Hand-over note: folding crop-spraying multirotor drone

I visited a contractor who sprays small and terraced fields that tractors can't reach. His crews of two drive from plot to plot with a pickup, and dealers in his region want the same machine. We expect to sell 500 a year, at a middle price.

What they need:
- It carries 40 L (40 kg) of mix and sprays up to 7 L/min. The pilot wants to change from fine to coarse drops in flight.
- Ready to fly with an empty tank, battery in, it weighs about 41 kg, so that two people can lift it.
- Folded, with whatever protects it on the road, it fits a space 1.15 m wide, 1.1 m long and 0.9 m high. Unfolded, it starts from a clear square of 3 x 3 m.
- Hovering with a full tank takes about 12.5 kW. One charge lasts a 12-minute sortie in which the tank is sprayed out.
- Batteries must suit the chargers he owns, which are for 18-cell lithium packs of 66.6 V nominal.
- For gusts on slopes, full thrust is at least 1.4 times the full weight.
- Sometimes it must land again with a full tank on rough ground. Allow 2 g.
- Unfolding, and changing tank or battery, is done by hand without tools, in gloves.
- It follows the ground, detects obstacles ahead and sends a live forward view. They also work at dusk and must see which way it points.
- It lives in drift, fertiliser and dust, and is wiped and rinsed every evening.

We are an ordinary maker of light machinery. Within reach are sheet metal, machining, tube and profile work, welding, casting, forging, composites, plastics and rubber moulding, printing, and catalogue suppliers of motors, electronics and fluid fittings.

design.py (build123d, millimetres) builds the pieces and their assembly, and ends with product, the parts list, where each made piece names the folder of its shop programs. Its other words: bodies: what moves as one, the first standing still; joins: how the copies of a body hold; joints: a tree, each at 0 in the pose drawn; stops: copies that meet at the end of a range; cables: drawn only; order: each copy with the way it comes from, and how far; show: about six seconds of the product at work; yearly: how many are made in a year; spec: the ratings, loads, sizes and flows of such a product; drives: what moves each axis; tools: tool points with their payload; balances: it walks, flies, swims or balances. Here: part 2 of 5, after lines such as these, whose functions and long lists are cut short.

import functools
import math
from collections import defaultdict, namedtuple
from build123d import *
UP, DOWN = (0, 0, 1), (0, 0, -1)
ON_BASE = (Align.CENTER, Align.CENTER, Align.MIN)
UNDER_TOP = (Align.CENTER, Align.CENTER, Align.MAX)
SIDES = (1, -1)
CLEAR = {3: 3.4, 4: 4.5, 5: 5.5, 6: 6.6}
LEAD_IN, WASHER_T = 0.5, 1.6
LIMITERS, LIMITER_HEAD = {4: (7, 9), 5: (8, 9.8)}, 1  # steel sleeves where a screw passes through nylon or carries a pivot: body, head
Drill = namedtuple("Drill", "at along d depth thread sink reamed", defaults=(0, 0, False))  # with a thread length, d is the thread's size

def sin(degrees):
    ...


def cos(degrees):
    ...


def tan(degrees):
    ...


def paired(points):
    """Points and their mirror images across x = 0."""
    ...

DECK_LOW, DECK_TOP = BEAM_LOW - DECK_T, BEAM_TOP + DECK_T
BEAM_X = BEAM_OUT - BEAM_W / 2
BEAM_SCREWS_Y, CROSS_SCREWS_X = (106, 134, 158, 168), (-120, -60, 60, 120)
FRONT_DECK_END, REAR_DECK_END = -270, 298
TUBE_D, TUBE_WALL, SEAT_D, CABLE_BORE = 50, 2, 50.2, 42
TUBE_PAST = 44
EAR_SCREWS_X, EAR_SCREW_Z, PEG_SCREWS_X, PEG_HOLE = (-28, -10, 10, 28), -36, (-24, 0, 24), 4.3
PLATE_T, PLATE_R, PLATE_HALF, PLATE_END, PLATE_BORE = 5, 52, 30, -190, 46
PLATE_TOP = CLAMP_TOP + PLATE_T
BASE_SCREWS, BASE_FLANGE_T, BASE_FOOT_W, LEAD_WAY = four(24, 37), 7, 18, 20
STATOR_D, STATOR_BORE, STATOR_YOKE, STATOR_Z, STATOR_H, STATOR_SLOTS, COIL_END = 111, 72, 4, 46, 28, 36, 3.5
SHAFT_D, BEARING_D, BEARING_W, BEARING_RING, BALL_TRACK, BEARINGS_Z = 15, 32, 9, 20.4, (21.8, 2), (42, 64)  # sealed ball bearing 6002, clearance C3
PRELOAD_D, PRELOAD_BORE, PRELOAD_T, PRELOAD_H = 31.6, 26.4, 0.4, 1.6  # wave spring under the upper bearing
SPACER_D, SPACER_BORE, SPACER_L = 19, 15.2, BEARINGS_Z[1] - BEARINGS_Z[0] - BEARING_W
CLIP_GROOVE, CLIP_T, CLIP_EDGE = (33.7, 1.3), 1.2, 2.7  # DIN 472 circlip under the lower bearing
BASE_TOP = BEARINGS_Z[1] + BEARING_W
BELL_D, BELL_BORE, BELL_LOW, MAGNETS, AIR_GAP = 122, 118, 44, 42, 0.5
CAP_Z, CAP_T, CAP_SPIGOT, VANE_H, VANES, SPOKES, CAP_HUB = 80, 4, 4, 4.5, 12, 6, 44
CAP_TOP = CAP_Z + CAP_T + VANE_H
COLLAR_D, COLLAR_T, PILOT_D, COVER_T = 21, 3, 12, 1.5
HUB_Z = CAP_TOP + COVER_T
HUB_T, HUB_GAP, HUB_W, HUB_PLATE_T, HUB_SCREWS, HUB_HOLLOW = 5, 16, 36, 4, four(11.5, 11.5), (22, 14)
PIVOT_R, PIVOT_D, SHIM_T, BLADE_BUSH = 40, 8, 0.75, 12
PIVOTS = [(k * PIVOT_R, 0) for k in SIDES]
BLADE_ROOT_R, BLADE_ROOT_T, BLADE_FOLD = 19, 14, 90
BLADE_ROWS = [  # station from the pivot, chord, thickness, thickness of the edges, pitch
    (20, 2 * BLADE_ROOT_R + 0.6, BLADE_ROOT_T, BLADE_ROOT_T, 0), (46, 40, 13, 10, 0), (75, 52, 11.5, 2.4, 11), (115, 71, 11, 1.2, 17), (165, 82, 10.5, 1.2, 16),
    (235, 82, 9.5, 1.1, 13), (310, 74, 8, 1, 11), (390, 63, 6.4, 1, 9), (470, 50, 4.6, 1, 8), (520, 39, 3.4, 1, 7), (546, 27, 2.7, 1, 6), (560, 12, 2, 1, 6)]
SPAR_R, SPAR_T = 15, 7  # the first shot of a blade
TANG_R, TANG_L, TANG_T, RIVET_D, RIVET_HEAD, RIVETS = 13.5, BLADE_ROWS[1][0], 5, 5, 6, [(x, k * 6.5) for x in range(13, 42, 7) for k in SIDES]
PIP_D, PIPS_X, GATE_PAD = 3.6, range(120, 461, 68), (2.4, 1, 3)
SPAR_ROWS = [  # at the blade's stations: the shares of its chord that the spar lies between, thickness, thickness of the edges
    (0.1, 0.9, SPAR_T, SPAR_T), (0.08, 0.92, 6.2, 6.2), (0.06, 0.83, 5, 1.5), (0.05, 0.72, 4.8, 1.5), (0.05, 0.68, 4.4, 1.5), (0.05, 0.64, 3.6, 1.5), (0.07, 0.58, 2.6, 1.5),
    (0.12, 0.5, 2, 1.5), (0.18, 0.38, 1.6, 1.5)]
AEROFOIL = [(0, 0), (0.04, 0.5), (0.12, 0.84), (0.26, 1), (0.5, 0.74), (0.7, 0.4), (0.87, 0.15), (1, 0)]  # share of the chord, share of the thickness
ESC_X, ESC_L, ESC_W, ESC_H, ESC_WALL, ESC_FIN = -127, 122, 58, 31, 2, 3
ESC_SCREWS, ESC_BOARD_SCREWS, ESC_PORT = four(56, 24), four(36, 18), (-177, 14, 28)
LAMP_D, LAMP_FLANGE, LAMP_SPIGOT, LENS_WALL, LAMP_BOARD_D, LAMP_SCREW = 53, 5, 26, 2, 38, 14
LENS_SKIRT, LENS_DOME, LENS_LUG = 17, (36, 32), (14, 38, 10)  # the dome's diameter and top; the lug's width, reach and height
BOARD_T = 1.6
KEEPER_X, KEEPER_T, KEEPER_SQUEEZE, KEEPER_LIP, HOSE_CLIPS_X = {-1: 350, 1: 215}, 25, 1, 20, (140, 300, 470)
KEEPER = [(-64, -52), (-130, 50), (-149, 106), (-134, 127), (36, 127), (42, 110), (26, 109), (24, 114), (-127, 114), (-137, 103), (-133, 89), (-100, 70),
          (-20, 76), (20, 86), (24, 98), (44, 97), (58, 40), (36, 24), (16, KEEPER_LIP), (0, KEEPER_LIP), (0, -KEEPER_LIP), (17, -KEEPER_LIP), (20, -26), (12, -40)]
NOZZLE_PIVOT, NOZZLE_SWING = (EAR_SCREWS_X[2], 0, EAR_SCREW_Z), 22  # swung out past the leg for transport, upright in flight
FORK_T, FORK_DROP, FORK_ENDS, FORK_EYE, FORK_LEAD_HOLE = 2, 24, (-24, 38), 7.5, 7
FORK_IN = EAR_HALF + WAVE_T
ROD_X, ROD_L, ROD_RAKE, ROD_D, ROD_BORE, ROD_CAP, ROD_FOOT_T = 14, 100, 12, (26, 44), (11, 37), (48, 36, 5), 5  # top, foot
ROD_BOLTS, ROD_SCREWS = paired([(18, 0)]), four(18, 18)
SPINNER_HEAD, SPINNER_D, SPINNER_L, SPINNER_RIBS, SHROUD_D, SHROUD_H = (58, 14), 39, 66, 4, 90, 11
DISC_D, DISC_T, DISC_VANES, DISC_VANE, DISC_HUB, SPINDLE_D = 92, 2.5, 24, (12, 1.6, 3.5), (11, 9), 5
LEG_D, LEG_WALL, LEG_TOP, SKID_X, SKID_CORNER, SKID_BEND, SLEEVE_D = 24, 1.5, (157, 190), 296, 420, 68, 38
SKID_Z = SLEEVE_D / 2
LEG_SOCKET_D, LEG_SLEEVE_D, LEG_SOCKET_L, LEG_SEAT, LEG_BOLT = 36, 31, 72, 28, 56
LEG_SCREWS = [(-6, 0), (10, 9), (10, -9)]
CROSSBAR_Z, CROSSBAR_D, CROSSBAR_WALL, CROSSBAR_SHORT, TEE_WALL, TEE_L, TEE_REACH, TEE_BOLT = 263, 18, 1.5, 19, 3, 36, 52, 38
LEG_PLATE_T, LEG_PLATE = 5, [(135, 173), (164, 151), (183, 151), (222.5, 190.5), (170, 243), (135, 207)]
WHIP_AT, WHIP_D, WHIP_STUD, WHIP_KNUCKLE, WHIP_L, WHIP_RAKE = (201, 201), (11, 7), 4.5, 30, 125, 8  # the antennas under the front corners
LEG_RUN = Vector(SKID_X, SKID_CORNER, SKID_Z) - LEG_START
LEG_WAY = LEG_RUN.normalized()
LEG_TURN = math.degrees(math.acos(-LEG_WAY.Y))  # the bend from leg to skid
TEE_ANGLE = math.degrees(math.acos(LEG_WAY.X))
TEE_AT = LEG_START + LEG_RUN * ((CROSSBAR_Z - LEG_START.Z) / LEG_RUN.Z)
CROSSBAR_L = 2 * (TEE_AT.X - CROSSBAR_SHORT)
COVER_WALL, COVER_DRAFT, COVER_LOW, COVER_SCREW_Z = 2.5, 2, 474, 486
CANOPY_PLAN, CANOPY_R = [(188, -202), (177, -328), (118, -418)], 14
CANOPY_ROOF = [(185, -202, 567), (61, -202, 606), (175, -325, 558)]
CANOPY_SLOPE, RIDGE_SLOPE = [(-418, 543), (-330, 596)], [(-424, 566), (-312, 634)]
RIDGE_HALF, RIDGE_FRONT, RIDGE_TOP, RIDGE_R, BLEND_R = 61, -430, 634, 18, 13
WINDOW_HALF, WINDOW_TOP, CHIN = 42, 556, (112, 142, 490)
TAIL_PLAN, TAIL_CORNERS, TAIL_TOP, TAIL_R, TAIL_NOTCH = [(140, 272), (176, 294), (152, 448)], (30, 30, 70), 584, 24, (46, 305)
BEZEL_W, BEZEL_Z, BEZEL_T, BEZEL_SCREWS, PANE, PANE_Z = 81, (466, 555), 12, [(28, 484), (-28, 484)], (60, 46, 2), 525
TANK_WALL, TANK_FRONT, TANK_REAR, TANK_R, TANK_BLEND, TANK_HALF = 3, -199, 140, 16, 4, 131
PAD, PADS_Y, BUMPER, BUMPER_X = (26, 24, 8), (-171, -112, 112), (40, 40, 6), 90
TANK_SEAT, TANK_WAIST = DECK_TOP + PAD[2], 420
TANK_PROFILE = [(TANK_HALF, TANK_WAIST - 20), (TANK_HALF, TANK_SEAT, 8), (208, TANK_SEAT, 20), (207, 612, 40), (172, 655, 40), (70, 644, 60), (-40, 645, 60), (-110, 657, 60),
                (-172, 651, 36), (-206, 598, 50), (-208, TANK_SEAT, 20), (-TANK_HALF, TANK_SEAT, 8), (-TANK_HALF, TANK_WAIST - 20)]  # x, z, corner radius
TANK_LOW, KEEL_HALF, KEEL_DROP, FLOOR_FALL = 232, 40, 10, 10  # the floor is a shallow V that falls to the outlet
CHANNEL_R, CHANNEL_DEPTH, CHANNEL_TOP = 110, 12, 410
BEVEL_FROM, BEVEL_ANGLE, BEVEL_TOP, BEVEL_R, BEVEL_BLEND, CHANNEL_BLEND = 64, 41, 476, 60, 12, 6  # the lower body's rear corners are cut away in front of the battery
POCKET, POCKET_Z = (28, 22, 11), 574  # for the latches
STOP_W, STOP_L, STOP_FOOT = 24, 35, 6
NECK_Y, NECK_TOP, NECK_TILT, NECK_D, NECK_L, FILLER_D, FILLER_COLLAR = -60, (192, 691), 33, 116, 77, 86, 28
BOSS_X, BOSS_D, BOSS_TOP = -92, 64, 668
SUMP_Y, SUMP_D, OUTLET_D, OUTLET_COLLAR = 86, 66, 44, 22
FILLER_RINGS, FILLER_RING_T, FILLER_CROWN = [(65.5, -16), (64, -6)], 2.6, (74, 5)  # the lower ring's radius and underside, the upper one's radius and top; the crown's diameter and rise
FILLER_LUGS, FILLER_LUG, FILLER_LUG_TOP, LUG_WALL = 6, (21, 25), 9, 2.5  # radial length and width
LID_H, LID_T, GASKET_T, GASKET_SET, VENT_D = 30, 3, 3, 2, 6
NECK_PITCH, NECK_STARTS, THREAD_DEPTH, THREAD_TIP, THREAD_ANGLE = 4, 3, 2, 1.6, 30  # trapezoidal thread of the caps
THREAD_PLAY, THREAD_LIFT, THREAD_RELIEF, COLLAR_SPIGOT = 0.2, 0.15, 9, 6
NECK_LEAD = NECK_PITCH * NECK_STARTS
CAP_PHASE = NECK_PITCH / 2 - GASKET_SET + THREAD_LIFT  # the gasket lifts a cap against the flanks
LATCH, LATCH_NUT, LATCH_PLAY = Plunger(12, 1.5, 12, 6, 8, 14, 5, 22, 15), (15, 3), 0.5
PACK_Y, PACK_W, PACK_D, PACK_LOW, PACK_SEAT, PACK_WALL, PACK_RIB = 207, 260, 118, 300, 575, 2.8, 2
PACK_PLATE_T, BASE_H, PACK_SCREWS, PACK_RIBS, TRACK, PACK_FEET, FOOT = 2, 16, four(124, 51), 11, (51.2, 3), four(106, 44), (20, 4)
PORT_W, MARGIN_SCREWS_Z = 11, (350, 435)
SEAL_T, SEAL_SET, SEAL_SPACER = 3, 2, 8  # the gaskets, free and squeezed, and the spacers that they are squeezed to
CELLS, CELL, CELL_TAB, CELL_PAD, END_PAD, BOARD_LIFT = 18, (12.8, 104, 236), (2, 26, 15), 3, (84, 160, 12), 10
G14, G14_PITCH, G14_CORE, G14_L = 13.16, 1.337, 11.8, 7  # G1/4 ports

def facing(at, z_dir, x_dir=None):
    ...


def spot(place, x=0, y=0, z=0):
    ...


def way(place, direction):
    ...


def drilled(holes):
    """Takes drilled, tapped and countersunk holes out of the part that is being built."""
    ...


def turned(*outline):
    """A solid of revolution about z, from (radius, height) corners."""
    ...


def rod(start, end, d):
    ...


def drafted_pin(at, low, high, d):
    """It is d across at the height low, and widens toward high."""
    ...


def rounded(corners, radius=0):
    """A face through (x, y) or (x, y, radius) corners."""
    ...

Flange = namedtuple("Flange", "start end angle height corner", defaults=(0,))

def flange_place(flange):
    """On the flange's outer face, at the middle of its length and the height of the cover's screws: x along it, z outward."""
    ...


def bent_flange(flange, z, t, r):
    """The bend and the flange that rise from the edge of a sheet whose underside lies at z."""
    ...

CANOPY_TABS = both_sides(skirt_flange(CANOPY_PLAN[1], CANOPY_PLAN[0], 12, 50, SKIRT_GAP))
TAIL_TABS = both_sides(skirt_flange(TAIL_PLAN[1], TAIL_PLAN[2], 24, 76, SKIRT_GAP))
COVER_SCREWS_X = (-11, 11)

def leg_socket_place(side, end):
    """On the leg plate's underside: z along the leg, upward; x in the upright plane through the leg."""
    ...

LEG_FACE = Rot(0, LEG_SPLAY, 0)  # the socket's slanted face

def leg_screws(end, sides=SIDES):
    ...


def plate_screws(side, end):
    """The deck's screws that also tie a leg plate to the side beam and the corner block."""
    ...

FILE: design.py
def base_outline():
    """Radius and height, from the rim at the underside, up the outside, then down the bore to the underside again.
    The lower bearing takes the thrust and is pressed in, M7, between a shoulder and a circlip; the upper one slides in H7 on its wave spring."""
    c, tight, sliding, flange = LEAD_IN, BEARING_D / 2 - 0.006, BEARING_D / 2 + 0.006, PLATE_TOP + BASE_FLANGE_T
    hub, shoulder, mouth = STATOR_BORE / 2, BEARING_D / 2 - 2, BEARINGS_Z[0] - CLIP_GROOVE[1] - CLIP_EDGE
    outside = [(PLATE_R, PLATE_TOP), (PLATE_R, flange), (hub + 2, flange), (hub + 2, STATOR_Z), (hub - 0.02, STATOR_Z), (hub - 0.02, BASE_TOP - c), (hub - c, BASE_TOP)]
    upper = [(sliding + c, BASE_TOP), (sliding, BASE_TOP - c), (sliding, BEARINGS_Z[1] - PRELOAD_H), (shoulder, BEARINGS_Z[1] - PRELOAD_H)]
    lower = [(shoulder, BEARINGS_Z[0] + BEARING_W), (tight, BEARINGS_Z[0] + BEARING_W), (tight, mouth + c), (tight + c, mouth), (hub - 0.5, mouth),
             (hub + 3, PLATE_TOP + 2), (hub + 3, PLATE_TOP)]
    return outside, upper, lower


BASE_HOLES = [Drill((x, y, PLATE_TOP), UP, 5, BASE_FLANGE_T + 2, BASE_FLANGE_T + 2) for x, y in BASE_SCREWS]


def base_plan():
    """A spoked hub on four feet; cooling air and the phase leads pass between them."""
    with BuildSketch() as windows:
        Circle(STATOR_BORE / 2 - 3)
        Circle(BEARING_D / 2 + 3.5, mode=Mode.SUBTRACT)
        with PolarLocations(STATOR_BORE / 4, SPOKES):
            Rectangle(STATOR_BORE / 2, 4, mode=Mode.SUBTRACT)
        fillet(windows.vertices(), 4.5)
    with BuildSketch() as plan:
        Circle(STATOR_BORE / 2 + 2)
        for x, y in BASE_SCREWS:
            Rectangle(PLATE_R + 1, BASE_FOOT_W, math.degrees(math.atan2(y, x)), align=(Align.MIN, Align.CENTER))
        fillet([v for v in plan.vertices() if Vector(v).length < PLATE_R and abs(v.Y) > 1], 4.5)
        add(windows.sketch, mode=Mode.SUBTRACT)
    return plan.sketch


def make_motor_base():
    with BuildPart() as base:
        add(turned(*sum(base_outline(), [])))
        with Locations((0, 0, BEARINGS_Z[0])):
            Cylinder(CLIP_GROOVE[0] / 2, CLIP_GROOVE[1], align=UNDER_TOP, mode=Mode.SUBTRACT)
        extrude(base_plan(), BASE_TOP, mode=Mode.INTERSECT)
        drilled(BASE_HOLES)
    return base.part


CAP_HOLES = [Drill((x, y, CAP_TOP), DOWN, 5, CAP_TOP - CAP_Z + CAP_SPIGOT + 2, CAP_TOP - CAP_Z + CAP_SPIGOT + 2) for x, y in HUB_SCREWS]


def make_rotor_cap():
    """The bell's spoked top. Its vanes throw the cooling air out under the cover."""
    with BuildPart() as cap:
        low, deck_z = CAP_Z - CAP_SPIGOT, CAP_Z + CAP_T
        add(turned((SHAFT_D / 2, BASE_TOP), (BEARING_RING / 2, BASE_TOP), (BEARING_RING / 2, low), (CAP_HUB / 2, low), (CAP_HUB / 2, CAP_Z), (BELL_BORE / 2 - 3, CAP_Z),
                   (BELL_BORE / 2 - 3, low), (BELL_BORE / 2 - 0.02, low), (BELL_BORE / 2 - 0.02, CAP_Z), (BELL_D / 2, CAP_Z), (BELL_D / 2, deck_z), (CAP_HUB / 2, deck_z),
                   (CAP_HUB / 2, CAP_TOP), (COLLAR_D / 2 + 0.5, CAP_TOP), (COLLAR_D / 2 + 0.5, CAP_TOP - COLLAR_T), (SHAFT_D / 2 + LEAD_IN, CAP_TOP - COLLAR_T),
                   (SHAFT_D / 2, CAP_TOP - COLLAR_T - LEAD_IN)))
        with BuildSketch(Plane.XY.offset(deck_z)):
            with PolarLocations(BELL_D / 2 - 5, VANES):
                RectangleRounded(8, 9, 2)
        extrude(amount=VANE_H)
        with BuildSketch(Plane.XY.offset(CAP_Z)) as windows:
            Circle(BELL_D / 2 - 11)
            Circle(CAP_HUB / 2 + 3, mode=Mode.SUBTRACT)
            with PolarLocations(BELL_D / 4, SPOKES):  # a spoke lies under the head of each blade bolt, and keeps it from the coils
                Rectangle(BELL_D / 2, 9, mode=Mode.SUBTRACT)
            fillet(windows.vertices(), 4.5)
        extrude(amount=CAP_T, mode=Mode.SUBTRACT)
        drilled(CAP_HOLES)
    return cap.part


def shaft_outline():
    """From the lower end upward. The bearing seat is k5, and the seat in the cap 0.03 tight. The end screw clamps cap, inner rings and spacer against the collar."""
    r, c, collar = SHAFT_D / 2, LEAD_IN, CAP_TOP - COLLAR_T
    seat, tight = r + 0.003, r + 0.015
    return [(r - c, BEARINGS_Z[0] + 0.2), (seat, BEARINGS_Z[0] + 0.2 + c), (seat, BASE_TOP + 0.5), (tight, BASE_TOP + 1), (tight, collar), (COLLAR_D / 2, collar),
            (COLLAR_D / 2, CAP_TOP), (PILOT_D / 2 - 0.02, CAP_TOP), (PILOT_D / 2 - 0.02, HUB_Z + 6 - c), (PILOT_D / 2 - c, HUB_Z + 6)]


SHAFT_HOLE = Drill((0, 0, BEARINGS_Z[0] + 0.2), UP, 6, 17, 13)
SHAFT_HOLLOW = Drill((0, 0, shaft_outline()[-1][1]), DOWN, 8, 26)


def make_motor_shaft():
    with BuildPart() as shaft:
        outline = shaft_outline()
        add(turned((0, outline[0][1]), *outline, (0, outline[-1][1])))
        drilled([SHAFT_HOLE, SHAFT_HOLLOW])
    return shaft.part


def make_bearing_spacer():
    """Between the inner rings, so that the end screw doesn't load the balls."""
    with BuildPart() as spacer:
        Cylinder(SPACER_D / 2, SPACER_L, align=ON_BASE)
        Hole(SPACER_BORE / 2)
    return spacer.part


def make_motor_cover():
    with BuildPart() as cover:
        with BuildSketch():
            Circle(BELL_D / 2)
            Circle(PILOT_D / 2 + 0.15, mode=Mode.SUBTRACT)
            with Locations(*HUB_SCREWS):
                Circle(CLEAR[5] / 2, mode=Mode.SUBTRACT)
            with Locations(*PIVOTS):  # room for the heads of the blade bolts
                Circle(7, mode=Mode.SUBTRACT)
        extrude(amount=COVER_T)
    return cover.part


HUB_HOLES = [*[Drill((x, y, HUB_T + HUB_GAP), DOWN, CLEAR[5], HUB_T + HUB_GAP + 1) for x, y in HUB_SCREWS],
             *[Drill((x, y, HUB_T), DOWN, PIVOT_D, HUB_T + 2) for x, y in PIVOTS]]


def make_propeller_hub():
    """Each blade bolt's shoulder passes through reamed holes in the hub and the plate, which it aligns, and takes the blade's pull in double shear."""
    with BuildPart() as hub:
        with BuildSketch():
            SlotCenterToCenter(2 * PIVOT_R, HUB_W)
        extrude(amount=HUB_T)
        with BuildSketch(Plane.XY.offset(HUB_T)):  # the folded blades stop against this block
            RectangleRounded(2 * (PIVOT_R - BLADE_ROOT_R - 0.2), HUB_W, 3)
        extrude(amount=HUB_GAP)
        with Locations((0, 0, HUB_T + HUB_GAP)):
            CounterBoreHole(PILOT_D / 2, HUB_HOLLOW[0] / 2, HUB_HOLLOW[1])
        drilled(HUB_HOLES)
    return hub.part


def make_hub_plate():
    with BuildPart() as plate:
        with BuildSketch():
            SlotCenterToCenter(2 * PIVOT_R, HUB_W)
            with Locations(*HUB_SCREWS):
                Circle(CLEAR[5] / 2, mode=Mode.SUBTRACT)
            with Locations(*PIVOTS):
                Circle(PIVOT_D / 2, mode=Mode.SUBTRACT)
        extrude(amount=HUB_PLATE_T)
    return plate.part


def blade_edges(row, hand):
    """The middles of the leading and the trailing edge."""
    x, chord, *_, pitch = row
    return [Vector(x, hand * k * chord / 2 * cos(pitch), k * chord / 2 * sin(pitch)) for k in SIDES]


def blade_sections(hand):
    return [(*blade_edges(row, hand), *row[2:4]) for row in BLADE_ROWS]


def spar_sections(hand):
    """Beyond the tang they follow the blade's camber."""
    return [(*[lead + (trail - lead) * s + Vector(0, 0, 0.1 * (thickness - edge) if lead.X > TANG_L else 0) for s in row[:2]], *row[2:])
            for (lead, trail, thickness, edge), row in zip(blade_sections(hand), SPAR_ROWS)]


def aerofoil(lead, trail, thickness, edge):
    """Two skins, joined by edges that are drafted from their middles."""
    draft = (trail - lead).normalized() * edge / 2 * tan(1)
    upper, lower = ([lead + draft + (trail - lead - draft * 2) * s + Vector(0, 0, k * edge / 2 + share * f * (thickness - edge)) for s, f in AEROFOIL]
                    for k, share in ((1, 0.66), (-1, -0.34)))
    skins = [Edge.make_spline(points, parameters=[s ** 0.8 for s, _ in AEROFOIL]) for points in (upper, lower)]
    return Wire([skins[0], Edge.make_line(upper[-1], trail), Edge.make_line(trail, lower[-1]), skins[1], Edge.make_line(lower[0], lead), Edge.make_line(lead, upper[0])])


def blade_body(sections, eye, ruled=False):
    """Along x from its pivot, through the sections; eye is the radius about the pivot."""
    lead, _, thickness, _ = sections[0]

    def root(x, r):
        side = [(r - thickness / 2 * tan(1), -thickness / 2), (r, 0), (r - thickness / 2 * tan(1), thickness / 2)]
        return Face(Wire.make_polygon([(x, y, z) for y, z in paired(side)]))

    with BuildPart() as part:
        revolve(root(0, eye).split(Plane.XZ, Keep.BOTTOM), Axis.Z, 180)
        loft([root(0, eye), root(lead.X, abs(lead.Y))], ruled=True)  # a blade's flanks stop against the hub
        add(Solid.make_loft([aerofoil(*section) for section in sections], ruled))
    return part.part


BUSH_SEAT = rod((0, 0, -BLADE_ROOT_T), (0, 0, BLADE_ROOT_T), BLADE_BUSH)


RIVET_HALF = [(0, SPAR_T / 2), (RIVET_HEAD / 2, SPAR_T / 2), (RIVET_HEAD / 2, TANG_T / 2), (RIVET_D / 2, TANG_T / 2)]
RIVET_PINS = [Pos(x, y) * turned(*RIVET_HALF, *[(r, -z) for r, z in reversed(RIVET_HALF)]) for x, y in RIVETS]


def tang_outline():
    return rounded([(-TANG_R, -TANG_R, TANG_R - 0.5), (TANG_L, -TANG_R, 5), (TANG_L, TANG_R, 5), (-TANG_R, TANG_R, TANG_R - 0.5)])


def make_blade_tang():
    """Takes the blade's pull from the bush, and hands it to ten nylon rivets that the second shot forms in its holes. With no help from the nylon round
    the eye, the bore peaks at 200 MPa in hover and 330 MPa at 3,100 rpm, and tears out at three times that pull. z = 0 is its middle."""
    with BuildPart() as tang:
        extrude(tang_outline(), TANG_T / 2, both=True)
        Hole(BLADE_BUSH / 2)
        add(RIVET_PINS, mode=Mode.SUBTRACT)
    return tang.part


def pips(hand):
    """Pins on both faces of the spar. They reach the walls of the second mould, and hold the spar in its middle."""
    middles, pins = [(lead + trail) / 2 for lead, trail, *_ in spar_sections(hand)], []
    for x in PIPS_X:
        a, b = next((a, b) for a, b in zip(middles, middles[1:]) if a.X <= x < b.X)
        at = a + (b - a) * ((x - a.X) / (b.X - a.X))
        pins.append(rod(at - Vector(0, 0, 12), at + Vector(0, 0, 12), PIP_D))
    return pins


def gate_pad(hand):
    """On the spar's trailing edge, just beyond the tang; the gate is cut off at its face."""
    return Pos(spar_sections(hand)[1][1] + Vector(2, 0, 0) - Vector(GATE_PAD) / 2) * Solid.make_box(*GATE_PAD)


@functools.cache
def spar_body(hand):
    skin = blade_body(blade_sections(hand), BLADE_ROOT_R)
    with BuildPart() as part:
        add(blade_body(spar_sections(hand), SPAR_R, ruled=True))
        add([gate_pad(hand), *[skin & pin for pin in pips(hand)]])
    return part.part


def spar(hand):
    with BuildPart() as part:
        add(spar_body(hand))
        extrude(tang_outline(), TANG_T / 2, both=True, mode=Mode.SUBTRACT)
        add([BUSH_SEAT, *RIVET_PINS], mode=Mode.SUBTRACT)
    return part.part


def blade(hand):
    """hand 1 turns anticlockwise seen from above. Solid, and thickest at a quarter of the chord, so that it is stiff in torsion and its mass lies near
    its lift: moist, it twists 1 degree at 3,100 rpm and flutters above 4,000. It then pulls with 7.3 kN, which is 15 MPa in the shank, and 19 MPa of shear
    in the rivets; with bending no nylon sees more than 40 MPa. Blades are weighed on a moment scale, sanded at the tip, and kept in pairs that agree
    within 0.1 %."""
    # Moulded over a spar of the same nylon, so that neither shot is thick enough to sink or void
    with BuildPart() as part:
        add(blade_body(blade_sections(hand), BLADE_ROOT_R))
        add(blade_body(spar_sections(hand), SPAR_R, ruled=True), mode=Mode.SUBTRACT)
        add(BUSH_SEAT, mode=Mode.SUBTRACT)
        add([gate_pad(hand), *pips(hand)], mode=Mode.SUBTRACT)
        add(RIVET_PINS)
    return part.part


def make_blade_bush():
    """Sold oversize, for an H7 bore; z = 0 is its middle."""
    with BuildPart() as bush:
        Cylinder(BLADE_BUSH / 2 + 0.015, BLADE_ROOT_T)
        Hole(PIVOT_D / 2 + 0.01)
    return bush.part


def make_blade_spar_ccw():
    return spar(1)


def make_blade_spar_cw():
    return spar(-1)


def make_blade_ccw():
    return blade(1)


def make_blade_cw():
    return blade(-1)


ESC_HOLES = [Drill((x, y, ESC_H), DOWN, CLEAR[3], ESC_H + 1) for x, y in ESC_SCREWS]


def make_controller_cover():
    with BuildPart() as cover:
        with BuildSketch():
            RectangleRounded(ESC_L, ESC_W, 5)
        extrude(amount=ESC_H)
        x, y, boss = ESC_L / 2 - ESC_WALL, ESC_W / 2 - ESC_WALL, 9
        room = rounded(paired([(x - boss, -y, 4.5), (x - boss, boss - y, 4), (x, boss - y, 4.5), (x, y - boss, 4.5), (x - boss, y - boss, 4), (x - boss, y, 4.5)]))
        extrude(room, ESC_H - ESC_FIN - ESC_WALL, mode=Mode.SUBTRACT)
        with Locations((ESC_L / 2, 0, 0)):  # way for the phase leads
            Box(4 * ESC_WALL, LEAD_WAY, BASE_FLANGE_T, align=ON_BASE, mode=Mode.SUBTRACT)
        with Locations((0, 0, ESC_H)):
            with GridLocations(1, 8, 1, 5):
                Box(ESC_L, 5, ESC_FIN, align=UNDER_TOP, mode=Mode.SUBTRACT)
        drilled(ESC_HOLES)
    return cover.part


def holder_outline():
    spigot, skirt = TUBE_D / 2 - TUBE_WALL - 0.05, LAMP_D / 2 - LENS_WALL - 0.05
    return [(spigot - LEAD_IN, -LAMP_SPIGOT), (spigot, LEAD_IN - LAMP_SPIGOT), (spigot, 0), (LAMP_D / 2, 0), (LAMP_D / 2, LAMP_FLANGE), (skirt, LAMP_FLANGE),
            (skirt, LAMP_FLANGE + 3 - LEAD_IN), (skirt - LEAD_IN, LAMP_FLANGE + 3)]


LAMP_SEAT, LAMP_BORE, LAMP_CUP = LAMP_FLANGE + 3, 16, 42
HOLDER_HOLES = [*[Drill((k * LAMP_SCREW, 0, LAMP_SEAT), DOWN, 3, 8, 8) for k in SIDES],
                *[Drill((k * (TUBE_D / 2 - TUBE_WALL), 0, PEG_SCREWS_X[-1] - TUBE_PAST), (-k, 0, 0), PEG_HOLE, 5) for k in SIDES]]  # for the outer peg screws


def make_lamp_holder():
    with BuildPart() as holder:
        add(turned(*holder_outline(), (LAMP_BORE / 2, LAMP_SEAT), (LAMP_BORE / 2, 2), (LAMP_CUP / 2, 2), (LAMP_CUP / 2, -LAMP_SPIGOT)))
        drilled(HOLDER_HOLES)
    return holder.part


def lens_body(wall=0):
    r, dome, step, top = LAMP_D / 2 - wall, LENS_DOME[0] / 2 - wall, LENS_SKIRT - wall, LENS_DOME[1] - wall
    with BuildPart() as lens:
        with BuildSketch(Plane.XZ):
            add(rounded([(0, 0), (r, 0), (r - step * tan(1), step, 6 - wall), (dome, step, 0.5 + wall), (dome - (top - step) * tan(1), top, 13 - wall), (0, top)]))
        revolve()
    return lens.part


def lens_lug(wall=0):
    """Under the lens; its hollow is closed off from the lamp by the skirt."""
    width, reach, height = LENS_LUG
    with BuildPart() as lug:
        with BuildSketch():
            with Locations((0, -reach / 2)):
                SlotOverall(reach - 2 * wall, width - 2 * wall, 90)
        extrude(amount=height - wall, taper=1)
        if wall:
            Cone(LAMP_D / 2, LAMP_D / 2 + height * tan(1), height, align=ON_BASE, mode=Mode.SUBTRACT)
    return lug.part


def make_lamp_lens():
    with BuildPart() as lens:
        add([lens_body(), lens_lug()])
        add([lens_body(LENS_WALL), lens_lug(LENS_WALL)], mode=Mode.SUBTRACT)
    return lens.part


def make_lamp_board():
    with BuildPart() as board:
        with BuildSketch():
            Circle(LAMP_BOARD_D / 2)
            with Locations(*[(k * LAMP_SCREW, 0) for k in SIDES]):
                Circle(1.6, mode=Mode.SUBTRACT)
        extrude(amount=BOARD_T)
    return board.part


def make_blade_keeper():
    """Firm closed-cell EVA foam, 150 kg/m3 and 1 MPa. It snaps over the tube, holds both blades, and pulls off sideways with about 25 N."""
    with BuildPart() as keeper:
        with BuildSketch():
            add(rounded([(x, y, 9 if x < -60 else 3 if x else 0) for x, y in KEEPER]))
            Circle(TUBE_D / 2 - KEEPER_SQUEEZE, mode=Mode.SUBTRACT)
        extrude(amount=KEEPER_T / 2, both=True)
    return keeper.part


# ---------------------------------------------------------------- nozzle

def fork_cheek():
    """The eye turns on the middle one of three sleeves on the motor clamp's ears; a shoulder meets each of the other two, at either end of the swing."""
    (back, front), sleeve, low = FORK_ENDS, LIMITERS[4][0] / 2, 2 * FORK_T - FORK_DROP
    shoulder = [(x, -sleeve / cos(NOZZLE_SWING) - x * tan(NOZZLE_SWING)) for x in (front, 0)]
    with BuildSketch() as cheek:
        add(rounded([(back, low), (front, low), *shoulder, (0, -sleeve), (back, -sleeve, 2)]))
        Circle(FORK_EYE)
        Circle(sleeve + 0.1, mode=Mode.SUBTRACT)
    return cheek.sketch


def fork_floor():
    with BuildSketch() as floor:
        with Locations((sum(FORK_ENDS) / 2, 0)):
            Rectangle(FORK_ENDS[1] - FORK_ENDS[0], 2 * (FORK_IN - FORK_T))
        with Locations((ROD_X, 0)):
            Circle(FORK_LEAD_HOLE / 2, mode=Mode.SUBTRACT)
            with Locations(*ROD_BOLTS):
                Circle(CLEAR[3] / 2, mode=Mode.SUBTRACT)
    return floor.sketch


FORK_BENDS = [Flange(*[Vector(x, k * (FORK_IN - FORK_T)) for x in FORK_ENDS[::-k]], 90, 2 * FORK_T + 0.5) for k in SIDES]


def make_nozzle_fork():
    with BuildPart() as fork:
        extrude(Plane.XY.offset(-FORK_DROP) * fork_floor(), FORK_T)
        add([bent_flange(bend, -FORK_DROP, FORK_T, FORK_T) for bend in FORK_BENDS])
        for k in SIDES:
            extrude(Plane.XZ.offset(k * FORK_IN) * fork_cheek(), k * FORK_T)
    return fork.part


def raked_cone(diameters, top, bottom):
    with BuildPart() as cone:
        for d, y, z in zip(diameters, (0, ROD_RAKE), (top, bottom)):
            with BuildSketch(Plane(origin=(0, y, z))):
                Circle(d / 2)
        loft()
    return cone.part


def rod_rooms():
    """The bore for the motor's lead, with the foot's screw holes; and the cap's bolt holes."""
    return ([raked_cone(ROD_BORE, 0, -ROD_L), *[rod((x, y + ROD_RAKE, -ROD_L), (x, y + ROD_RAKE, ROD_FOOT_T + 1 - ROD_L), CLEAR[3]) for x, y in ROD_SCREWS]],
            [rod((x, y, 0), (x, y, -ROD_CAP[2] - 1), CLEAR[3]) for x, y in ROD_BOLTS])


def make_nozzle_rod():
    """A hollow cone of polyurethane, 60 Shore D, that gives way to a knock. z = 0 is its cap; turned half round, it serves the other side."""
    with BuildPart() as part:
        with BuildSketch():
            Ellipse(ROD_CAP[0] / 2, ROD_CAP[1] / 2)
        extrude(amount=-ROD_CAP[2])
        add(raked_cone(ROD_D, 1 - ROD_CAP[2], ROD_FOOT_T - 1 - ROD_L))
        with Locations((0, ROD_RAKE, -ROD_L)):
            Cylinder(SPINNER_HEAD[0] / 2, ROD_FOOT_T, align=ON_BASE)
        with BuildSketch(Plane(origin=(0, ROD_RAKE, ROD_FOOT_T - ROD_L))):  # a gusset between each two screws
            with PolarLocations(ROD_D[1] / 2, len(ROD_SCREWS)):
                Circle(4.5)
        extrude(amount=13, taper=13)
        for rooms in rod_rooms():
            add(rooms, mode=Mode.SUBTRACT)
    return part.part


def disc_bore():
    """With the flat that drives it."""
    return rod((0, 0, 0), (0, 0, DISC_HUB[1]), SPINDLE_D) - Pos(SPINDLE_D - 0.5, 0, 0) * Box(SPINDLE_D, SPINDLE_D, 4 * DISC_HUB[1], mode=Mode.PRIVATE)


def make_atomiser_disc():
    """The vanes at its rim part the film into threads."""
    length, width, height = DISC_VANE
    with BuildPart() as disc:
        with BuildSketch():
            Circle(DISC_D / 2)
        extrude(amount=DISC_T, taper=2)
        with BuildSketch(Plane.XY.offset(DISC_T)):
            Circle(DISC_HUB[0] / 2)
        extrude(amount=DISC_HUB[1] - DISC_T, taper=1)
        with BuildSketch(Plane.XY.offset(DISC_T)):
            with PolarLocations((DISC_D - length) / 2 - 1, DISC_VANES):
                Rectangle(length, width)
        extrude(amount=height, taper=2)
        add(disc_bore(), mode=Mode.SUBTRACT)
    return disc.part

# ---------------------------------------------------------------- landing gear

LEG_FREE = LEG_RUN.length - LEG_SEAT - SKID_BEND * tan(LEG_TURN / 2)  # a leg's straight
SKID_HALF = SKID_CORNER - SKID_BEND * tan(LEG_TURN / 2)


def hoop_points():
    """In the hoop's plane, the skid along x: the ends and middle of the bend, and the direction up the leg."""
    bend = [Vector(SKID_HALF + SKID_BEND * sin(a), SKID_BEND * (1 - cos(a))) for a in (0, LEG_TURN / 2, LEG_TURN)]
    return bend, Vector(cos(LEG_TURN), sin(LEG_TURN))


def hoop_holes():
    bend, up = hoop_points()
    at = bend[2] + up * (LEG_FREE + LEG_SEAT - LEG_BOLT)
    normal = way(hoop_place(1).inverse() * leg_socket_place(1, 1), (0, 1, 0))
    other = Vector(-normal.X, normal.Y, normal.Z)
    return [Drill(p - n * (LEG_D / 2), n, CLEAR[5], LEG_D + 1) for p, n in ((at, normal), (Vector(-at.X, at.Y), other))]


def hoop_place(side):
    up = Vector(-side * LEG_WAY.X, 0, -LEG_WAY.Z)
    along = Vector(0, side, 0)
    return facing((side * SKID_X, 0, SKID_Z), along.cross(up), along)


def make_leg_hoop():
    bend, up = hoop_points()
    with BuildPart() as hoop:
        with BuildLine() as path:
            Line((0, 0), bend[0])
            ThreePointArc(*bend)
            Line(bend[2], bend[2] + up * LEG_FREE)
        with BuildSketch(Plane.YZ):
            Circle(LEG_D / 2)
            Circle(LEG_D / 2 - LEG_WALL, mode=Mode.SUBTRACT)
        sweep(path=path.line)
        mirror(about=Plane.YZ)
        drilled(hoop_holes())
    return hoop.part


LEG_SOCKET_HOLES = [*[Drill(spot(LEG_FACE, x, y), way(LEG_FACE, DOWN), 5, 14.5, 11.5) for x, y in LEG_SCREWS],
                    Drill((0, -LEG_SLEEVE_D / 2, -LEG_BOLT), (0, 1, 0), CLEAR[5], LEG_SLEEVE_D + 1)]


def leg_socket_outline():
    return [(LEG_SLEEVE_D / 2 - LEAD_IN, -LEG_SOCKET_L), (LEG_SLEEVE_D / 2, LEAD_IN - LEG_SOCKET_L), (LEG_SLEEVE_D / 2, -LEG_SEAT - 4), (LEG_SOCKET_D / 2, -LEG_SEAT + 2)]


def make_leg_socket():
    with BuildPart() as socket:
        bore = LEG_D / 2 + 0.1
        add(turned((0, -LEG_SEAT), (bore, -LEG_SEAT), (bore, LEAD_IN - LEG_SOCKET_L), (bore + LEAD_IN, -LEG_SOCKET_L), *leg_socket_outline(), (LEG_SOCKET_D / 2, 20),
                   (0, 20)))
        split(bisect_by=Plane(LEG_FACE), keep=Keep.BOTTOM)
        drilled(LEG_SOCKET_HOLES)
    return socket.part


WHIP_HOLE = Drill((*WHIP_AT, LEG_PLATE_T), DOWN, 5, LEG_PLATE_T + 2, LEG_PLATE_T + 2)


def make_leg_plate():
    """Backs the deck over a leg socket, and carries the leg's moment into the side beam and the corner block. Drawn for the rear left corner."""
    with BuildPart() as plate:
        with BuildSketch():
            add(rounded(LEG_PLATE, 6))
            with Locations(*leg_screws(1, [1]), *plate_screws(1, 1)):
                Circle(CLEAR[5] / 2, mode=Mode.SUBTRACT)
        extrude(amount=LEG_PLATE_T)
        drilled([WHIP_HOLE])
    return plate.part


TEE_EAR, TEE_SKIRT, TEE_DRAFT, TEE_LAND = LEG_D / 2 + TEE_WALL + 4, 8, 0.6, 24.8  # the height of the flat for its gate
TEE_BAR = Vector(sin(TEE_ANGLE), 0, cos(TEE_ANGLE))


def tee_arch(radius, drop, lean, length):
    """Round over the crossbar, with two skirts that lean out."""
    with BuildPart() as arch:
        with BuildSketch(Plane(origin=(0, 0, 0), x_dir=(0, 1, 0), z_dir=TEE_BAR)):
            with BuildLine():
                ThreePointArc((radius, 0), (0, radius), (-radius, 0))
                Polyline((-radius, 0), (-radius - drop * tan(lean), -drop), (radius + drop * tan(lean), -drop), (radius, 0))
            make_face()
        extrude(amount=length, dir=TEE_BAR)
    return arch.part


def tee_ring():
    r, lean = LEG_D / 2 + TEE_WALL, TEE_L / 2 * tan(TEE_DRAFT)
    return turned((0, -TEE_L / 2), (r - lean, -TEE_L / 2), (r + lean, TEE_L / 2), (0, TEE_L / 2))


def tee_rooms():
    """The leg's bore with its slit; the crossbar's channel, which is open below; the two bolt holes."""
    leg = rod((0, 0, -TEE_L / 2), (0, 0, TEE_L / 2), LEG_D) + Solid.make_box(TEE_EAR + 5, 1.5, TEE_L, Plane((-TEE_EAR - 5, -0.75, -TEE_L / 2)))
    channel = tee_arch(CROSSBAR_D / 2 + 0.05, TEE_SKIRT, TEE_DRAFT, TEE_REACH) - tee_ring()
    bolts = [rod(at - Vector(0, 15, 0), at + Vector(0, 15, 0), CLEAR[4]) for at in (Vector(-TEE_EAR, 0, 0), TEE_BAR * TEE_BOLT)]
    return leg, channel, bolts


def make_tee_clamp():
    """z runs up the leg; the crossbar leaves toward +x, and its bolt draws the two skirts onto it."""
    leg, channel, bolts = tee_rooms()
    with BuildPart() as tee:
        add(tee_ring())
        with BuildSketch(Plane.XZ):
            with Locations((-TEE_EAR + 3, 0)):
                RectangleRounded(16, 14, 4)
        extrude(amount=5, both=True, taper=1)
        add(tee_arch(CROSSBAR_D / 2 + TEE_WALL, TEE_SKIRT, 0, TEE_REACH))
        split(bisect_by=Plane.XY.offset(TEE_LAND), keep=Keep.BOTTOM)
        for room in (leg, channel, *bolts):
            add(room, mode=Mode.SUBTRACT)
    return tee.part


CROSSBAR_HOLES = [Drill((k * (TEE_AT.X - TEE_BOLT), -CROSSBAR_D / 2, 0), (0, 1, 0), CLEAR[4], CROSSBAR_D + 1) for k in SIDES]


def make_crossbar():
    with BuildPart() as bar:
        with BuildSketch(Plane.YZ):
            Circle(CROSSBAR_D / 2)
            Circle(CROSSBAR_D / 2 - CROSSBAR_WALL, mode=Mode.SUBTRACT)
        extrude(amount=CROSSBAR_L / 2, both=True)
        drilled(CROSSBAR_HOLES)
    return bar.part


# ---------------------------------------------------------------- covers

def facet(a, b, c):
    """The plane through three points of a roof, its normal upward."""
    normal = (Vector(b) - Vector(a)).cross(Vector(c) - Vector(a)).normalized()
    return Vector(a), normal * math.copysign(1, normal.Z)


def ramp(low, high):
    return facet((0, *low), (1, *low), (0, *high))


def walls(plan, draft=COVER_DRAFT):
    centre = sum((Vector(*p) for p in plan), Vector()) / len(plan)
    planes = []
    for a, b in zip(plan, [*plan[1:], plan[0]]):
        out = Vector(b[1] - a[1], a[0] - b[0]).normalized()
        out *= math.copysign(1, out.dot(Vector(*a) - centre))
        planes.append((Vector(*a, COVER_LOW), out * cos(draft) + Vector(UP) * sin(draft)))
    return planes


def faceted(planes, radius, wall):
    """The body under the planes, all its edges rounded, cut off at the covers' lower edge."""
    core = Solid.make_box(1000, 1200, 400, Plane((-500, -600, COVER_LOW - 40)))
    for point, normal in planes:
        core = core.split(Plane(origin=point - normal * radius, z_dir=normal), Keep.BOTTOM)
    return core.offset_3d([], radius - wall).split(Plane.XY.offset(COVER_LOW), Keep.TOP)


@functools.cache
def canopy_body(wall=0):
    roof = [facet(*[(k * x, y, z) for x, y, z in CANOPY_ROOF]) for k in SIDES]
    shell = faceted([*walls(paired(CANOPY_PLAN)), *roof, ramp(*CANOPY_SLOPE), (Vector(0, 0, CANOPY_ROOF[1][2]), Vector(UP))], CANOPY_R, wall)
    ridge_plan = paired([(RIDGE_HALF, CANOPY_PLAN[0][1] - 5), (RIDGE_HALF, RIDGE_FRONT)])
    ridge = faceted([*walls(ridge_plan, 2.5), ramp(*RIDGE_SLOPE), (Vector(0, 0, RIDGE_TOP), Vector(UP))], RIDGE_R, wall)
    body = shell.fuse(ridge)
    creases = [e for e in body.edges() if e.center().Z > COVER_LOW + 1 and max(s.shell().distance_to(e @ 0.5) for s in (shell, ridge)) < 1e-3]
    return body.fillet(BLEND_R + wall, creases)


def canopy_openings():
    """What is cut from the canopy's skirt: the step onto the upper deck, the raised chin and the window."""
    low = COVER_LOW - 1
    step = Plane.YZ * rounded([(FRONT_DECK_END - 6, low), (FRONT_DECK_END - 2, DECK_TOP), (-150, DECK_TOP), (-150, low)])
    chin = Plane.XZ.offset(360) * rounded([(CHIN[1], low), (CHIN[0], CHIN[2]), (WINDOW_HALF + 1, CHIN[2], 3), (WINDOW_HALF - 1, WINDOW_TOP, 12),
                                          (1 - WINDOW_HALF, WINDOW_TOP, 12), (-WINDOW_HALF - 1, CHIN[2], 3), (-CHIN[0], CHIN[2]), (-CHIN[1], low)])
    return [Solid.extrude(Pos(-250, 0, 0) * step, (500, 0, 0)), Solid.extrude(chin, (0, -100, 0))]


def cover_holes(tabs):
    return [Drill(spot(flange_place(f), x, 0, COVER_WALL + 0.1), way(flange_place(f), DOWN), CLEAR[4], COVER_WALL + 1) for f in tabs for x in COVER_SCREWS_X]


def make_canopy():
    with BuildPart() as canopy:
        add(canopy_body())
        add([canopy_body(COVER_WALL), *canopy_openings()], mode=Mode.SUBTRACT)
        drilled(cover_holes(CANOPY_TABS))
    return canopy.part


@functools.cache
def tail_body(wall=0):
    with BuildPart() as tail:
        with BuildSketch(Plane.XY.offset(COVER_LOW)):
            add(rounded(paired([(*corner, r) for corner, r in zip(TAIL_PLAN, TAIL_CORNERS)])))
            if wall:
                offset(amount=-wall)
        extrude(amount=TAIL_TOP - wall - COVER_LOW, taper=COVER_DRAFT)
        fillet(tail.edges().group_by(Axis.Z)[-1], TAIL_R - wall)
    return tail.part


def tail_openings():
    """The step onto the upper deck, and the notch for the battery's plug."""
    low = COVER_LOW - 1
    step = Plane.YZ * rounded([(REAR_DECK_END + 6, low), (REAR_DECK_END + 2, DECK_TOP), (200, DECK_TOP), (200, low)])
    notch = Plane.XY.offset(low) * rounded([(TAIL_NOTCH[0] + 4, 200), (TAIL_NOTCH[0] + 4, TAIL_NOTCH[1] + 4, 10), (-TAIL_NOTCH[0] - 4, TAIL_NOTCH[1] + 4, 10),
                                            (-TAIL_NOTCH[0] - 4, 200)])
    return [Solid.extrude(Pos(-250, 0, 0) * step, (500, 0, 0)), Solid.extrude_taper(notch, (0, 0, 130), 1.5)]


def make_rear_cover():
    with BuildPart() as cover:
        add(tail_body())
        add([tail_body(COVER_WALL), *tail_openings()], mode=Mode.SUBTRACT)
        drilled(cover_holes(TAIL_TABS))
    return cover.part


BEZEL_FLOOR, BEZEL_WALL, BEZEL_RECESS = 5, 2.5, (44, 20, 8)


def bezel_body(wall=0):
    """With a recess for the lamp behind the pane, and one below it."""
    x, low, high = BEZEL_W / 2 - wall, BEZEL_Z[0] + wall, BEZEL_Z[1] - wall
    with BuildPart() as body:
        extrude(rounded(paired([(x, low, 2), (x, high, 12 - wall)])), BEZEL_T - wall, taper=1)
        with BuildSketch(Plane.XY.offset(BEZEL_FLOOR - wall)):
            with Locations((0, PANE_Z)):
                Circle(LAMP_BOARD_D / 2 + 1.5 + wall)
        extrude(amount=BEZEL_T, taper=-1, mode=Mode.SUBTRACT)
        with BuildSketch(Plane.XY.offset(BEZEL_T - BEZEL_RECESS[2] - wall)):
            with Locations((0, BEZEL_Z[0] + 15)):
                RectangleRounded(BEZEL_RECESS[0] + 2 * wall, BEZEL_RECESS[1] + 2 * wall, 3 + wall)
        extrude(amount=BEZEL_T, taper=-1, mode=Mode.SUBTRACT)
    return body.part


def bezel_rooms():
    """The hollow back, round its four bosses; the screw holes, and the lead's."""
    return [bezel_body(BEZEL_WALL).cut(*[drafted_pin(at, 0, BEZEL_T, 7.6) for at in BEZEL_SCREWS], *BEZEL_POSTS),
            *[drafted_pin((k * LAMP_SCREW, PANE_Z), BEZEL_FLOOR, -4, 2.3) for k in SIDES], *[drafted_pin(at, BEZEL_T - 2, 0, 2.7) for at in BEZEL_SCREWS],
            rod((0, PANE_Z, 0), (0, PANE_Z, BEZEL_FLOOR), LAMP_BORE)]


BEZEL_POSTS = [drafted_pin((k * LAMP_SCREW, PANE_Z), -4, BEZEL_FLOOR - 1, 6.4) for k in SIDES]


def make_window_bezel():
    """Lies on the chin's face; z points forward, and y is the height on the aircraft."""
    with BuildPart() as bezel:
        add([bezel_body(), *BEZEL_POSTS])
        for room in bezel_rooms():
            add(room, mode=Mode.SUBTRACT)
    return bezel.part


def make_window():
    with BuildPart() as pane:
        with BuildSketch():
            RectangleRounded(*PANE[:2], 2)
        extrude(amount=PANE[2])
    return pane.part


# ---------------------------------------------------------------- tank

NECK_PLACE = Pos(NECK_TOP[0], NECK_Y, NECK_TOP[1]) * Rot(0, NECK_TILT, 0)
SUMP_PLACE = Pos(0, SUMP_Y, TANK_LOW - (SUMP_Y - TANK_FRONT) * tan(FLOOR_FALL)) * Rot(180 - FLOOR_FALL, 0, 0) * Pos(0, 0, OUTLET_COLLAR)
OPENINGS = [(NECK_PLACE * Pos(0, 0, -FILLER_COLLAR), FILLER_D + COLLAR_SPIGOT), (SUMP_PLACE * Pos(0, 0, -OUTLET_COLLAR), OUTLET_D + COLLAR_SPIGOT)]


def blended(tank, shape, radius, mode=Mode.ADD):
    """Adds a shape to the tank or sinks it in, and rounds the crease."""
    before = tank.part
    add(shape, mode=mode)
    box = shape.bounding_box()
    near = [e for e in tank.edges() if box.min.Z - 1 < e.center().Z < box.max.Z + 1]
    fillet([e for e in near if all(s.shell().distance_to(e @ 0.5) < 1e-3 for s in (shape, before))], radius)


def rear_bevel(side, wall):
    """Stands against a rear corner of the lower body, and runs out in a curve under the shoulder."""
    along = Vector(-side * cos(BEVEL_ANGLE), sin(BEVEL_ANGLE))
    out = Vector(side * sin(BEVEL_ANGLE), cos(BEVEL_ANGLE))
    profile = rounded([(-wall, 100), (-wall, BEVEL_TOP + wall * tan(22.5), BEVEL_R + wall), (60 - wall * math.sqrt(2), BEVEL_TOP + 60), (90, BEVEL_TOP + 60), (90, 100)])
    plane = Plane(origin=Vector(side * TANK_HALF, BEVEL_FROM) - along * 4, x_dir=out, z_dir=out.cross(Vector(UP)))
    return Solid.extrude(plane * profile, along * 150)


def latch_pocket(side, wall):
    with BuildPart() as pocket:
        with BuildSketch(Plane.XZ.offset(POCKET[2] + wall - TANK_REAR)):
            with Locations((side * BEAM_X, POCKET_Z)):
                RectangleRounded(POCKET[0] + 2 * wall, POCKET[1] + 2 * wall, 6 + wall)
        extrude(amount=-2 * POCKET[2])
        fillet(pocket.edges().group_by(Axis.Y)[0], 3 + wall)
    return pocket.part


@functools.cache
def tank_body(wall=0):
    """The channel in front, the bevels behind and the V of the floor stiffen it; full, its sides belly by about 4 mm."""
    length, low = TANK_REAR - TANK_FRONT - 2 * wall, TANK_LOW - wall * tan(FLOOR_FALL)
    floor = paired([(KEEL_HALF, low, 40), (TANK_HALF, low + KEEL_DROP, 28), (TANK_HALF, TANK_WAIST + 60)])
    with BuildPart() as tank:
        for profile, fall in ((TANK_PROFILE, 0), (floor, FLOOR_FALL)):
            with BuildSketch(Plane.XZ.offset(-TANK_FRONT - wall)):
                add(rounded(profile))
                if wall:
                    offset(amount=-wall)
            extrude(amount=length / cos(fall), dir=(0, cos(fall), -sin(fall)))
        fillet([e for f in tank.faces().filter_by(Plane.XZ) for e in f.edges()], TANK_R - wall)
        for place, d, height, edge in ((OPENINGS[0][0], NECK_D, NECK_L, 5.5), (Pos(BOSS_X, NECK_Y, BOSS_TOP), BOSS_D, 50, 12)):
            section = rounded([(0, -height), (d / 2 - wall, -height), (d / 2 - wall, -wall, edge - wall), (0, -wall)])
            blended(tank, Solid.revolve(Plane.XZ * section, 360, Axis.Z).moved(place), TANK_BLEND + wall)
        for k in SIDES:
            blended(tank, rear_bevel(k, wall), BEVEL_BLEND - wall, Mode.SUBTRACT)
        r = CHANNEL_R + wall
        section = rounded([(0, 0), (r, 0), (r, CHANNEL_TOP + r, r - 0.1), (0, CHANNEL_TOP + r)])
        channel = Solid.revolve(Plane.XZ * section, 360, Axis.Z).moved(Pos(0, TANK_FRONT + CHANNEL_DEPTH - CHANNEL_R, 0) * Rot(0, 0, -90))
        for shape, radius in ((channel, CHANNEL_BLEND), *[(latch_pocket(k, wall), TANK_BLEND) for k in SIDES]):
            blended(tank, shape, radius - wall, Mode.SUBTRACT)
    return tank.part


def make_tank():
    with BuildPart() as tank:
        add(tank_body())
        add(tank_body(TANK_WALL), mode=Mode.SUBTRACT)
        for place, d in OPENINGS:
            with Locations(place):
                Cylinder(d / 2, 4 * TANK_WALL, mode=Mode.SUBTRACT)
    return tank.part


def thread_core(d):
    return d - 2 * (THREAD_DEPTH - THREAD_PLAY)


def thread_grooves(root, mouth, top, bottom, phase=0):
    """Right-handed grooves between two heights, which open from the radius root to mouth. On +x, one lies at the height phase."""
    narrow, wide = THREAD_TIP / 2, THREAD_TIP / 2 + abs(mouth - root) * tan(THREAD_ANGLE / 2)
    section = Face(Wire.make_polygon([(root, 0, -narrow), (mouth, 0, -wide), (mouth, 0, wide), (root, 0, narrow)]))
    turn, band = Solid.sweep(section, Edge.make_helix(NECK_LEAD, NECK_LEAD, root), is_frenet=True), rod((0, 0, bottom), (0, 0, top), 3 * root)
    first, last = (math.ceil((z - phase) / NECK_PITCH) for z in (bottom - wide - NECK_LEAD, top + wide))
    return [groove for k in range(first, last) for groove in (Pos(0, 0, phase + k * NECK_PITCH) * turn & band).solids()]


def thread_start(length):
    """Below a collar's sealing face: its cap comes off in one turn."""
    return NECK_LEAD + TANK_WALL - length


def collar_outline(d, bore, length):
    """From the sealing face round the nose and the thread to the spigot."""
    nose, spigot, start = thread_core(d) / 2 - 0.6, (bore + COLLAR_SPIGOT) / 2 - 0.2, thread_start(length)
    return [(nose, 0), (nose, start + 2), (d / 2, start), (d / 2, THREAD_DEPTH - length), (d / 2 - THREAD_DEPTH, -length), (spigot, -length),
            (spigot, -length - TANK_WALL)]


def collar(d, bore, length):
    # Spin-welded to the tank in place of a thread moulded with it
    with BuildPart() as ring:
        add(turned((bore / 2, 0), *collar_outline(d, bore, length), (bore / 2, -length - TANK_WALL)))
        for groove in thread_grooves(d / 2 - THREAD_DEPTH, d / 2 + 0.5, thread_start(length) + 2, -length - 1):
            add(groove, mode=Mode.SUBTRACT)
    return ring.part


def make_filler_collar():
    return collar(NECK_D, FILLER_D, FILLER_COLLAR)


def make_outlet_collar():
    return collar(SUMP_D, OUTLET_D, OUTLET_COLLAR)


def cap_room(d, height):
    """The bore, with the thread's relief and its two chamfers, and the grooves."""
    core, root, low = thread_core(d) / 2, d / 2 + THREAD_PLAY, LID_T - height
    relief = root + 0.1
    bore = turned((0, 0), (relief, 0), (relief, -THREAD_RELIEF), (core, core - relief - THREAD_RELIEF), (core, low + relief - core), (relief, low), (0, low))
    return [bore, *thread_grooves(root, core - 0.5, 1 - THREAD_RELIEF, low - 1, CAP_PHASE)]


def cap_body(bore, height, grips):
    """A ribbed cap, open downward; z = 0 is the face that bears on its gasket."""
    r, low = bore / 2 + 3, LID_T - height
    with BuildPart() as cap:
        add(turned((0, LID_T), (r - 2.5, LID_T), (r - 0.5, LID_T - 2), (r, low + 3), (r + 3, low + 3), (r + 3, low), (0, low)))
        with Locations((0, 0, low + 3)):
            with PolarLocations(r, grips):
                Cone(2.2, 1.7, height - 7, align=ON_BASE)
    return cap.part


def filler_body():
    """Two rings stand round its skirt; above them it steps in to the crown, and has hollow lugs round its top. z = 0 bears on the gasket."""
    r, low, crown, top = NECK_D / 2 + 2.5, LID_T - LID_H, FILLER_CROWN[0] / 2, LID_T + FILLER_CROWN[1]
    (lower, under), (upper, foot), t = *FILLER_RINGS, FILLER_RING_T
    rings = [(r, under), (lower, under), (lower, under + t - 0.5), (r, under + t), (r, foot - t), (upper, foot - t + 0.5), (upper, foot), (r + 0.2, foot)]
    with BuildPart() as cap:
        add(turned((0, low), (r - 0.2, low), *rings, (r, LID_T - 2), (r - 2, LID_T), (crown, LID_T), (crown - 3, top), (0, top)))
        for wall, z, draft, mode in ((0, foot, 2, Mode.ADD), (LUG_WALL + 1, LID_T, -1, Mode.SUBTRACT)):
            with BuildSketch(Plane.XY.offset(z)):
                with PolarLocations(r + 0.8 - FILLER_LUG[0] / 2, FILLER_LUGS):
                    RectangleRounded(FILLER_LUG[0] - 2 * wall, FILLER_LUG[1] - 2 * wall, 7 - wall)
            extrude(amount=FILLER_LUG_TOP - z, taper=draft, mode=mode)
    return cap.part


CROWN_ROOM = turned((0, 0), (FILLER_CROWN[0] / 2 - 1.5, 0), (FILLER_CROWN[0] / 2 - 4.5, FILLER_CROWN[1]), (0, FILLER_CROWN[1]))
VENT = rod((0, 0, FILLER_CROWN[1]), (0, 0, FILLER_CROWN[1] + LID_T), VENT_D)


def make_filler_cap():
    with BuildPart() as cap:
        add(filler_body())
        for room in (*cap_room(NECK_D, LID_H), CROWN_ROOM, VENT):
            add(room, mode=Mode.SUBTRACT)
    return cap.part


OUTLET_H, OUTLET_BOSS, DRAIN_Y, LEVEL_Y, LEVEL_THREAD = 24, 16, 10, -11, 8
OUTLET_PORTS = ((DRAIN_Y, G14), (LEVEL_Y, LEVEL_THREAD))


def outlet_body():
    with BuildPart() as cap:
        add(cap_body(SUMP_D, OUTLET_H, 12))
        for y, d in OUTLET_PORTS:
            with Locations((0, y, LID_T)):
                Cone(d / 2 + 3.2, d / 2 + 3, OUTLET_BOSS - LID_T, align=ON_BASE)
    return cap.part


def make_outlet_cap():
    with BuildPart() as cap:
        add(outlet_body())
        for room in (*cap_room(SUMP_D, OUTLET_H), *[rod((0, y, 0), (0, y, OUTLET_BOSS), d) for y, d in OUTLET_PORTS]):
            add(room, mode=Mode.SUBTRACT)
    return cap.part


def gasket(d, bore):
    """Closed-cell fluororubber sponge, which a hand can squeeze by a third."""
    with BuildPart() as ring:
        Cylinder(d / 2, GASKET_T, align=ON_BASE)
        Hole(bore / 2)
    return ring.part


def make_filler_gasket():
    return gasket(thread_core(NECK_D) - 1.5, FILLER_D + 6)


def make_outlet_gasket():
    return gasket(thread_core(SUMP_D) - 1.5, OUTLET_D + 2)


def make_tank_pad():
    """On the decks, close beside the tank's wall; the tank stays 5 mm above the screw heads."""
    with BuildPart() as pad:
        with BuildSketch():
            RectangleRounded(*PAD[:2], 3)
        extrude(amount=PAD[2])
    return pad.part


def make_tank_bumper():
    """Firm foam on the front cross beam; it takes up the scatter of the tank's length and keeps the tank against its stops."""
    with BuildPart() as bumper:
        with BuildSketch():
            RectangleRounded(*BUMPER[:2], 3)
        extrude(amount=BUMPER[2])
    return bumper.part


def latch_seat(place):
    """The hole of a latch, and the pocket for its nut. z = 0 is the hexagon's seat."""
    nut = Solid.extrude(rounded([((LATCH_NUT[0] + 0.4) / 2 / cos(30) * cos(a), (LATCH_NUT[0] + 0.4) / 2 / cos(30) * sin(a)) for a in range(0, 360, 60)]), (0, 0, LATCH_NUT[1]))
    return [(place * Pos(0, 0, -LATCH.thread)) * shape for shape in (nut, rod((0, 0, 0), (0, 0, LATCH.thread), LATCH.d + 0.4))]


STOP_LATCH = facing((0, LATCH.thread, POCKET_Z - POCKET[1] / 2 + LATCH_PLAY + LATCH.pin / 2 - DECK_TOP), (0, 1, 0), UP)
STOP_SCREWS_Y = BEAM_SCREWS_Y[2:]


def make_tank_stop():
    """Stands behind the tank's shoulder, which bears on its face y = 0, and carries the latch that holds the tank down."""
    top = STOP_LATCH.position.Z + 17
    with BuildPart() as stop:
        with BuildSketch(Plane.YZ):
            add(rounded([(0, 0), (STOP_L, 0), (STOP_L, STOP_FOOT), (LATCH.thread, 22), (LATCH.thread, top, 2), (4, top), (0, top - 7)]))
        extrude(amount=STOP_W / 2, both=True)
        with Locations((0, LATCH.thread, STOP_FOOT)):
            Box(STOP_W - 8, STOP_L, top, align=(Align.CENTER, Align.MIN, Align.MIN), mode=Mode.SUBTRACT)
        add([*latch_seat(STOP_LATCH), *[rod((0, y - TANK_REAR, 0), (0, y - TANK_REAR, STOP_FOOT), LIMITERS[5][0] + 0.2) for y in STOP_SCREWS_Y]], mode=Mode.SUBTRACT)
    return stop.part


# ---------------------------------------------------------------- battery

BASE_FLOOR, HEAD_Z = PACK_LOW + PACK_PLATE_T, PACK_SEAT + PACK_PLATE_T
CASE_LOW, CASE_TOP, CELLS_LOW = PACK_LOW + BASE_H + SEAL_SET, PACK_SEAT - SEAL_SET, BASE_FLOOR + CELL_PAD
MARGIN_HOLES = [Drill((x, math.copysign(PACK_D / 2 - PACK_RIB, y), z), (0, -math.copysign(1, y), 0), 3, 9, 7) for x, y in PACK_SCREWS for z in MARGIN_SCREWS_Z]
CASE_HOLES = [*[Drill((x, y, z), (0, 0, k), 5, 17, 14) for x, y in PACK_SCREWS for z, k in ((CASE_LOW, 1), (CASE_TOP, -1))], *MARGIN_HOLES]
CASE_ROOM = (PACK_W - 2 * TRACK[1] - 2 * PACK_WALL, PACK_D - 2 * PACK_RIB - 2 * PACK_WALL)
CELL_ROOM = (CELLS * CELL[0] + 1.6, CELL[1] + 1)
PORT_CORNER = (PACK_W / 2 - 1 - PORT_W, PACK_D / 2 - PACK_RIB - 1 - PORT_W)  # the inner corner of a screw port


def pack_outline(depth, stock=0, corner=0):
    """The track sunk in each end runs on a guide. stock."""
    x, y, track = PACK_W / 2, depth / 2, TRACK[0] / 2 - stock
    end = [(x, y, 3), (x, track, corner / 3), (x - TRACK[1] + stock, track, corner)]
    return rounded(paired([*end, *[(x, -y, r) for x, y, r in reversed(end)]]))


def pack_room(corner):
    """Inside the walls, the screw ports and the tracks."""
    (port_x, port_y), x, track = PORT_CORNER, PACK_W / 2 - PACK_WALL, TRACK[0] / 2 + PACK_WALL
    end = [(port_x, CASE_ROOM[1] / 2, corner), (port_x, port_y, 2), (x, port_y, corner), (x, track + 4, 2 * corner), (CASE_ROOM[0] / 2, track, 2)]
    return rounded(paired([*end, *[(x, -y, r) for x, y, r in reversed(end)]]))


def case_section(stock=0, corner=0):
    with BuildSketch() as section:
        add(pack_outline(PACK_D - 2 * PACK_RIB, stock, corner))
        with GridLocations(20, 1, PACK_RIBS, 1):
            RectangleRounded(7, PACK_D, 1)
        add(pack_room(1), mode=Mode.SUBTRACT)
    return section.sketch
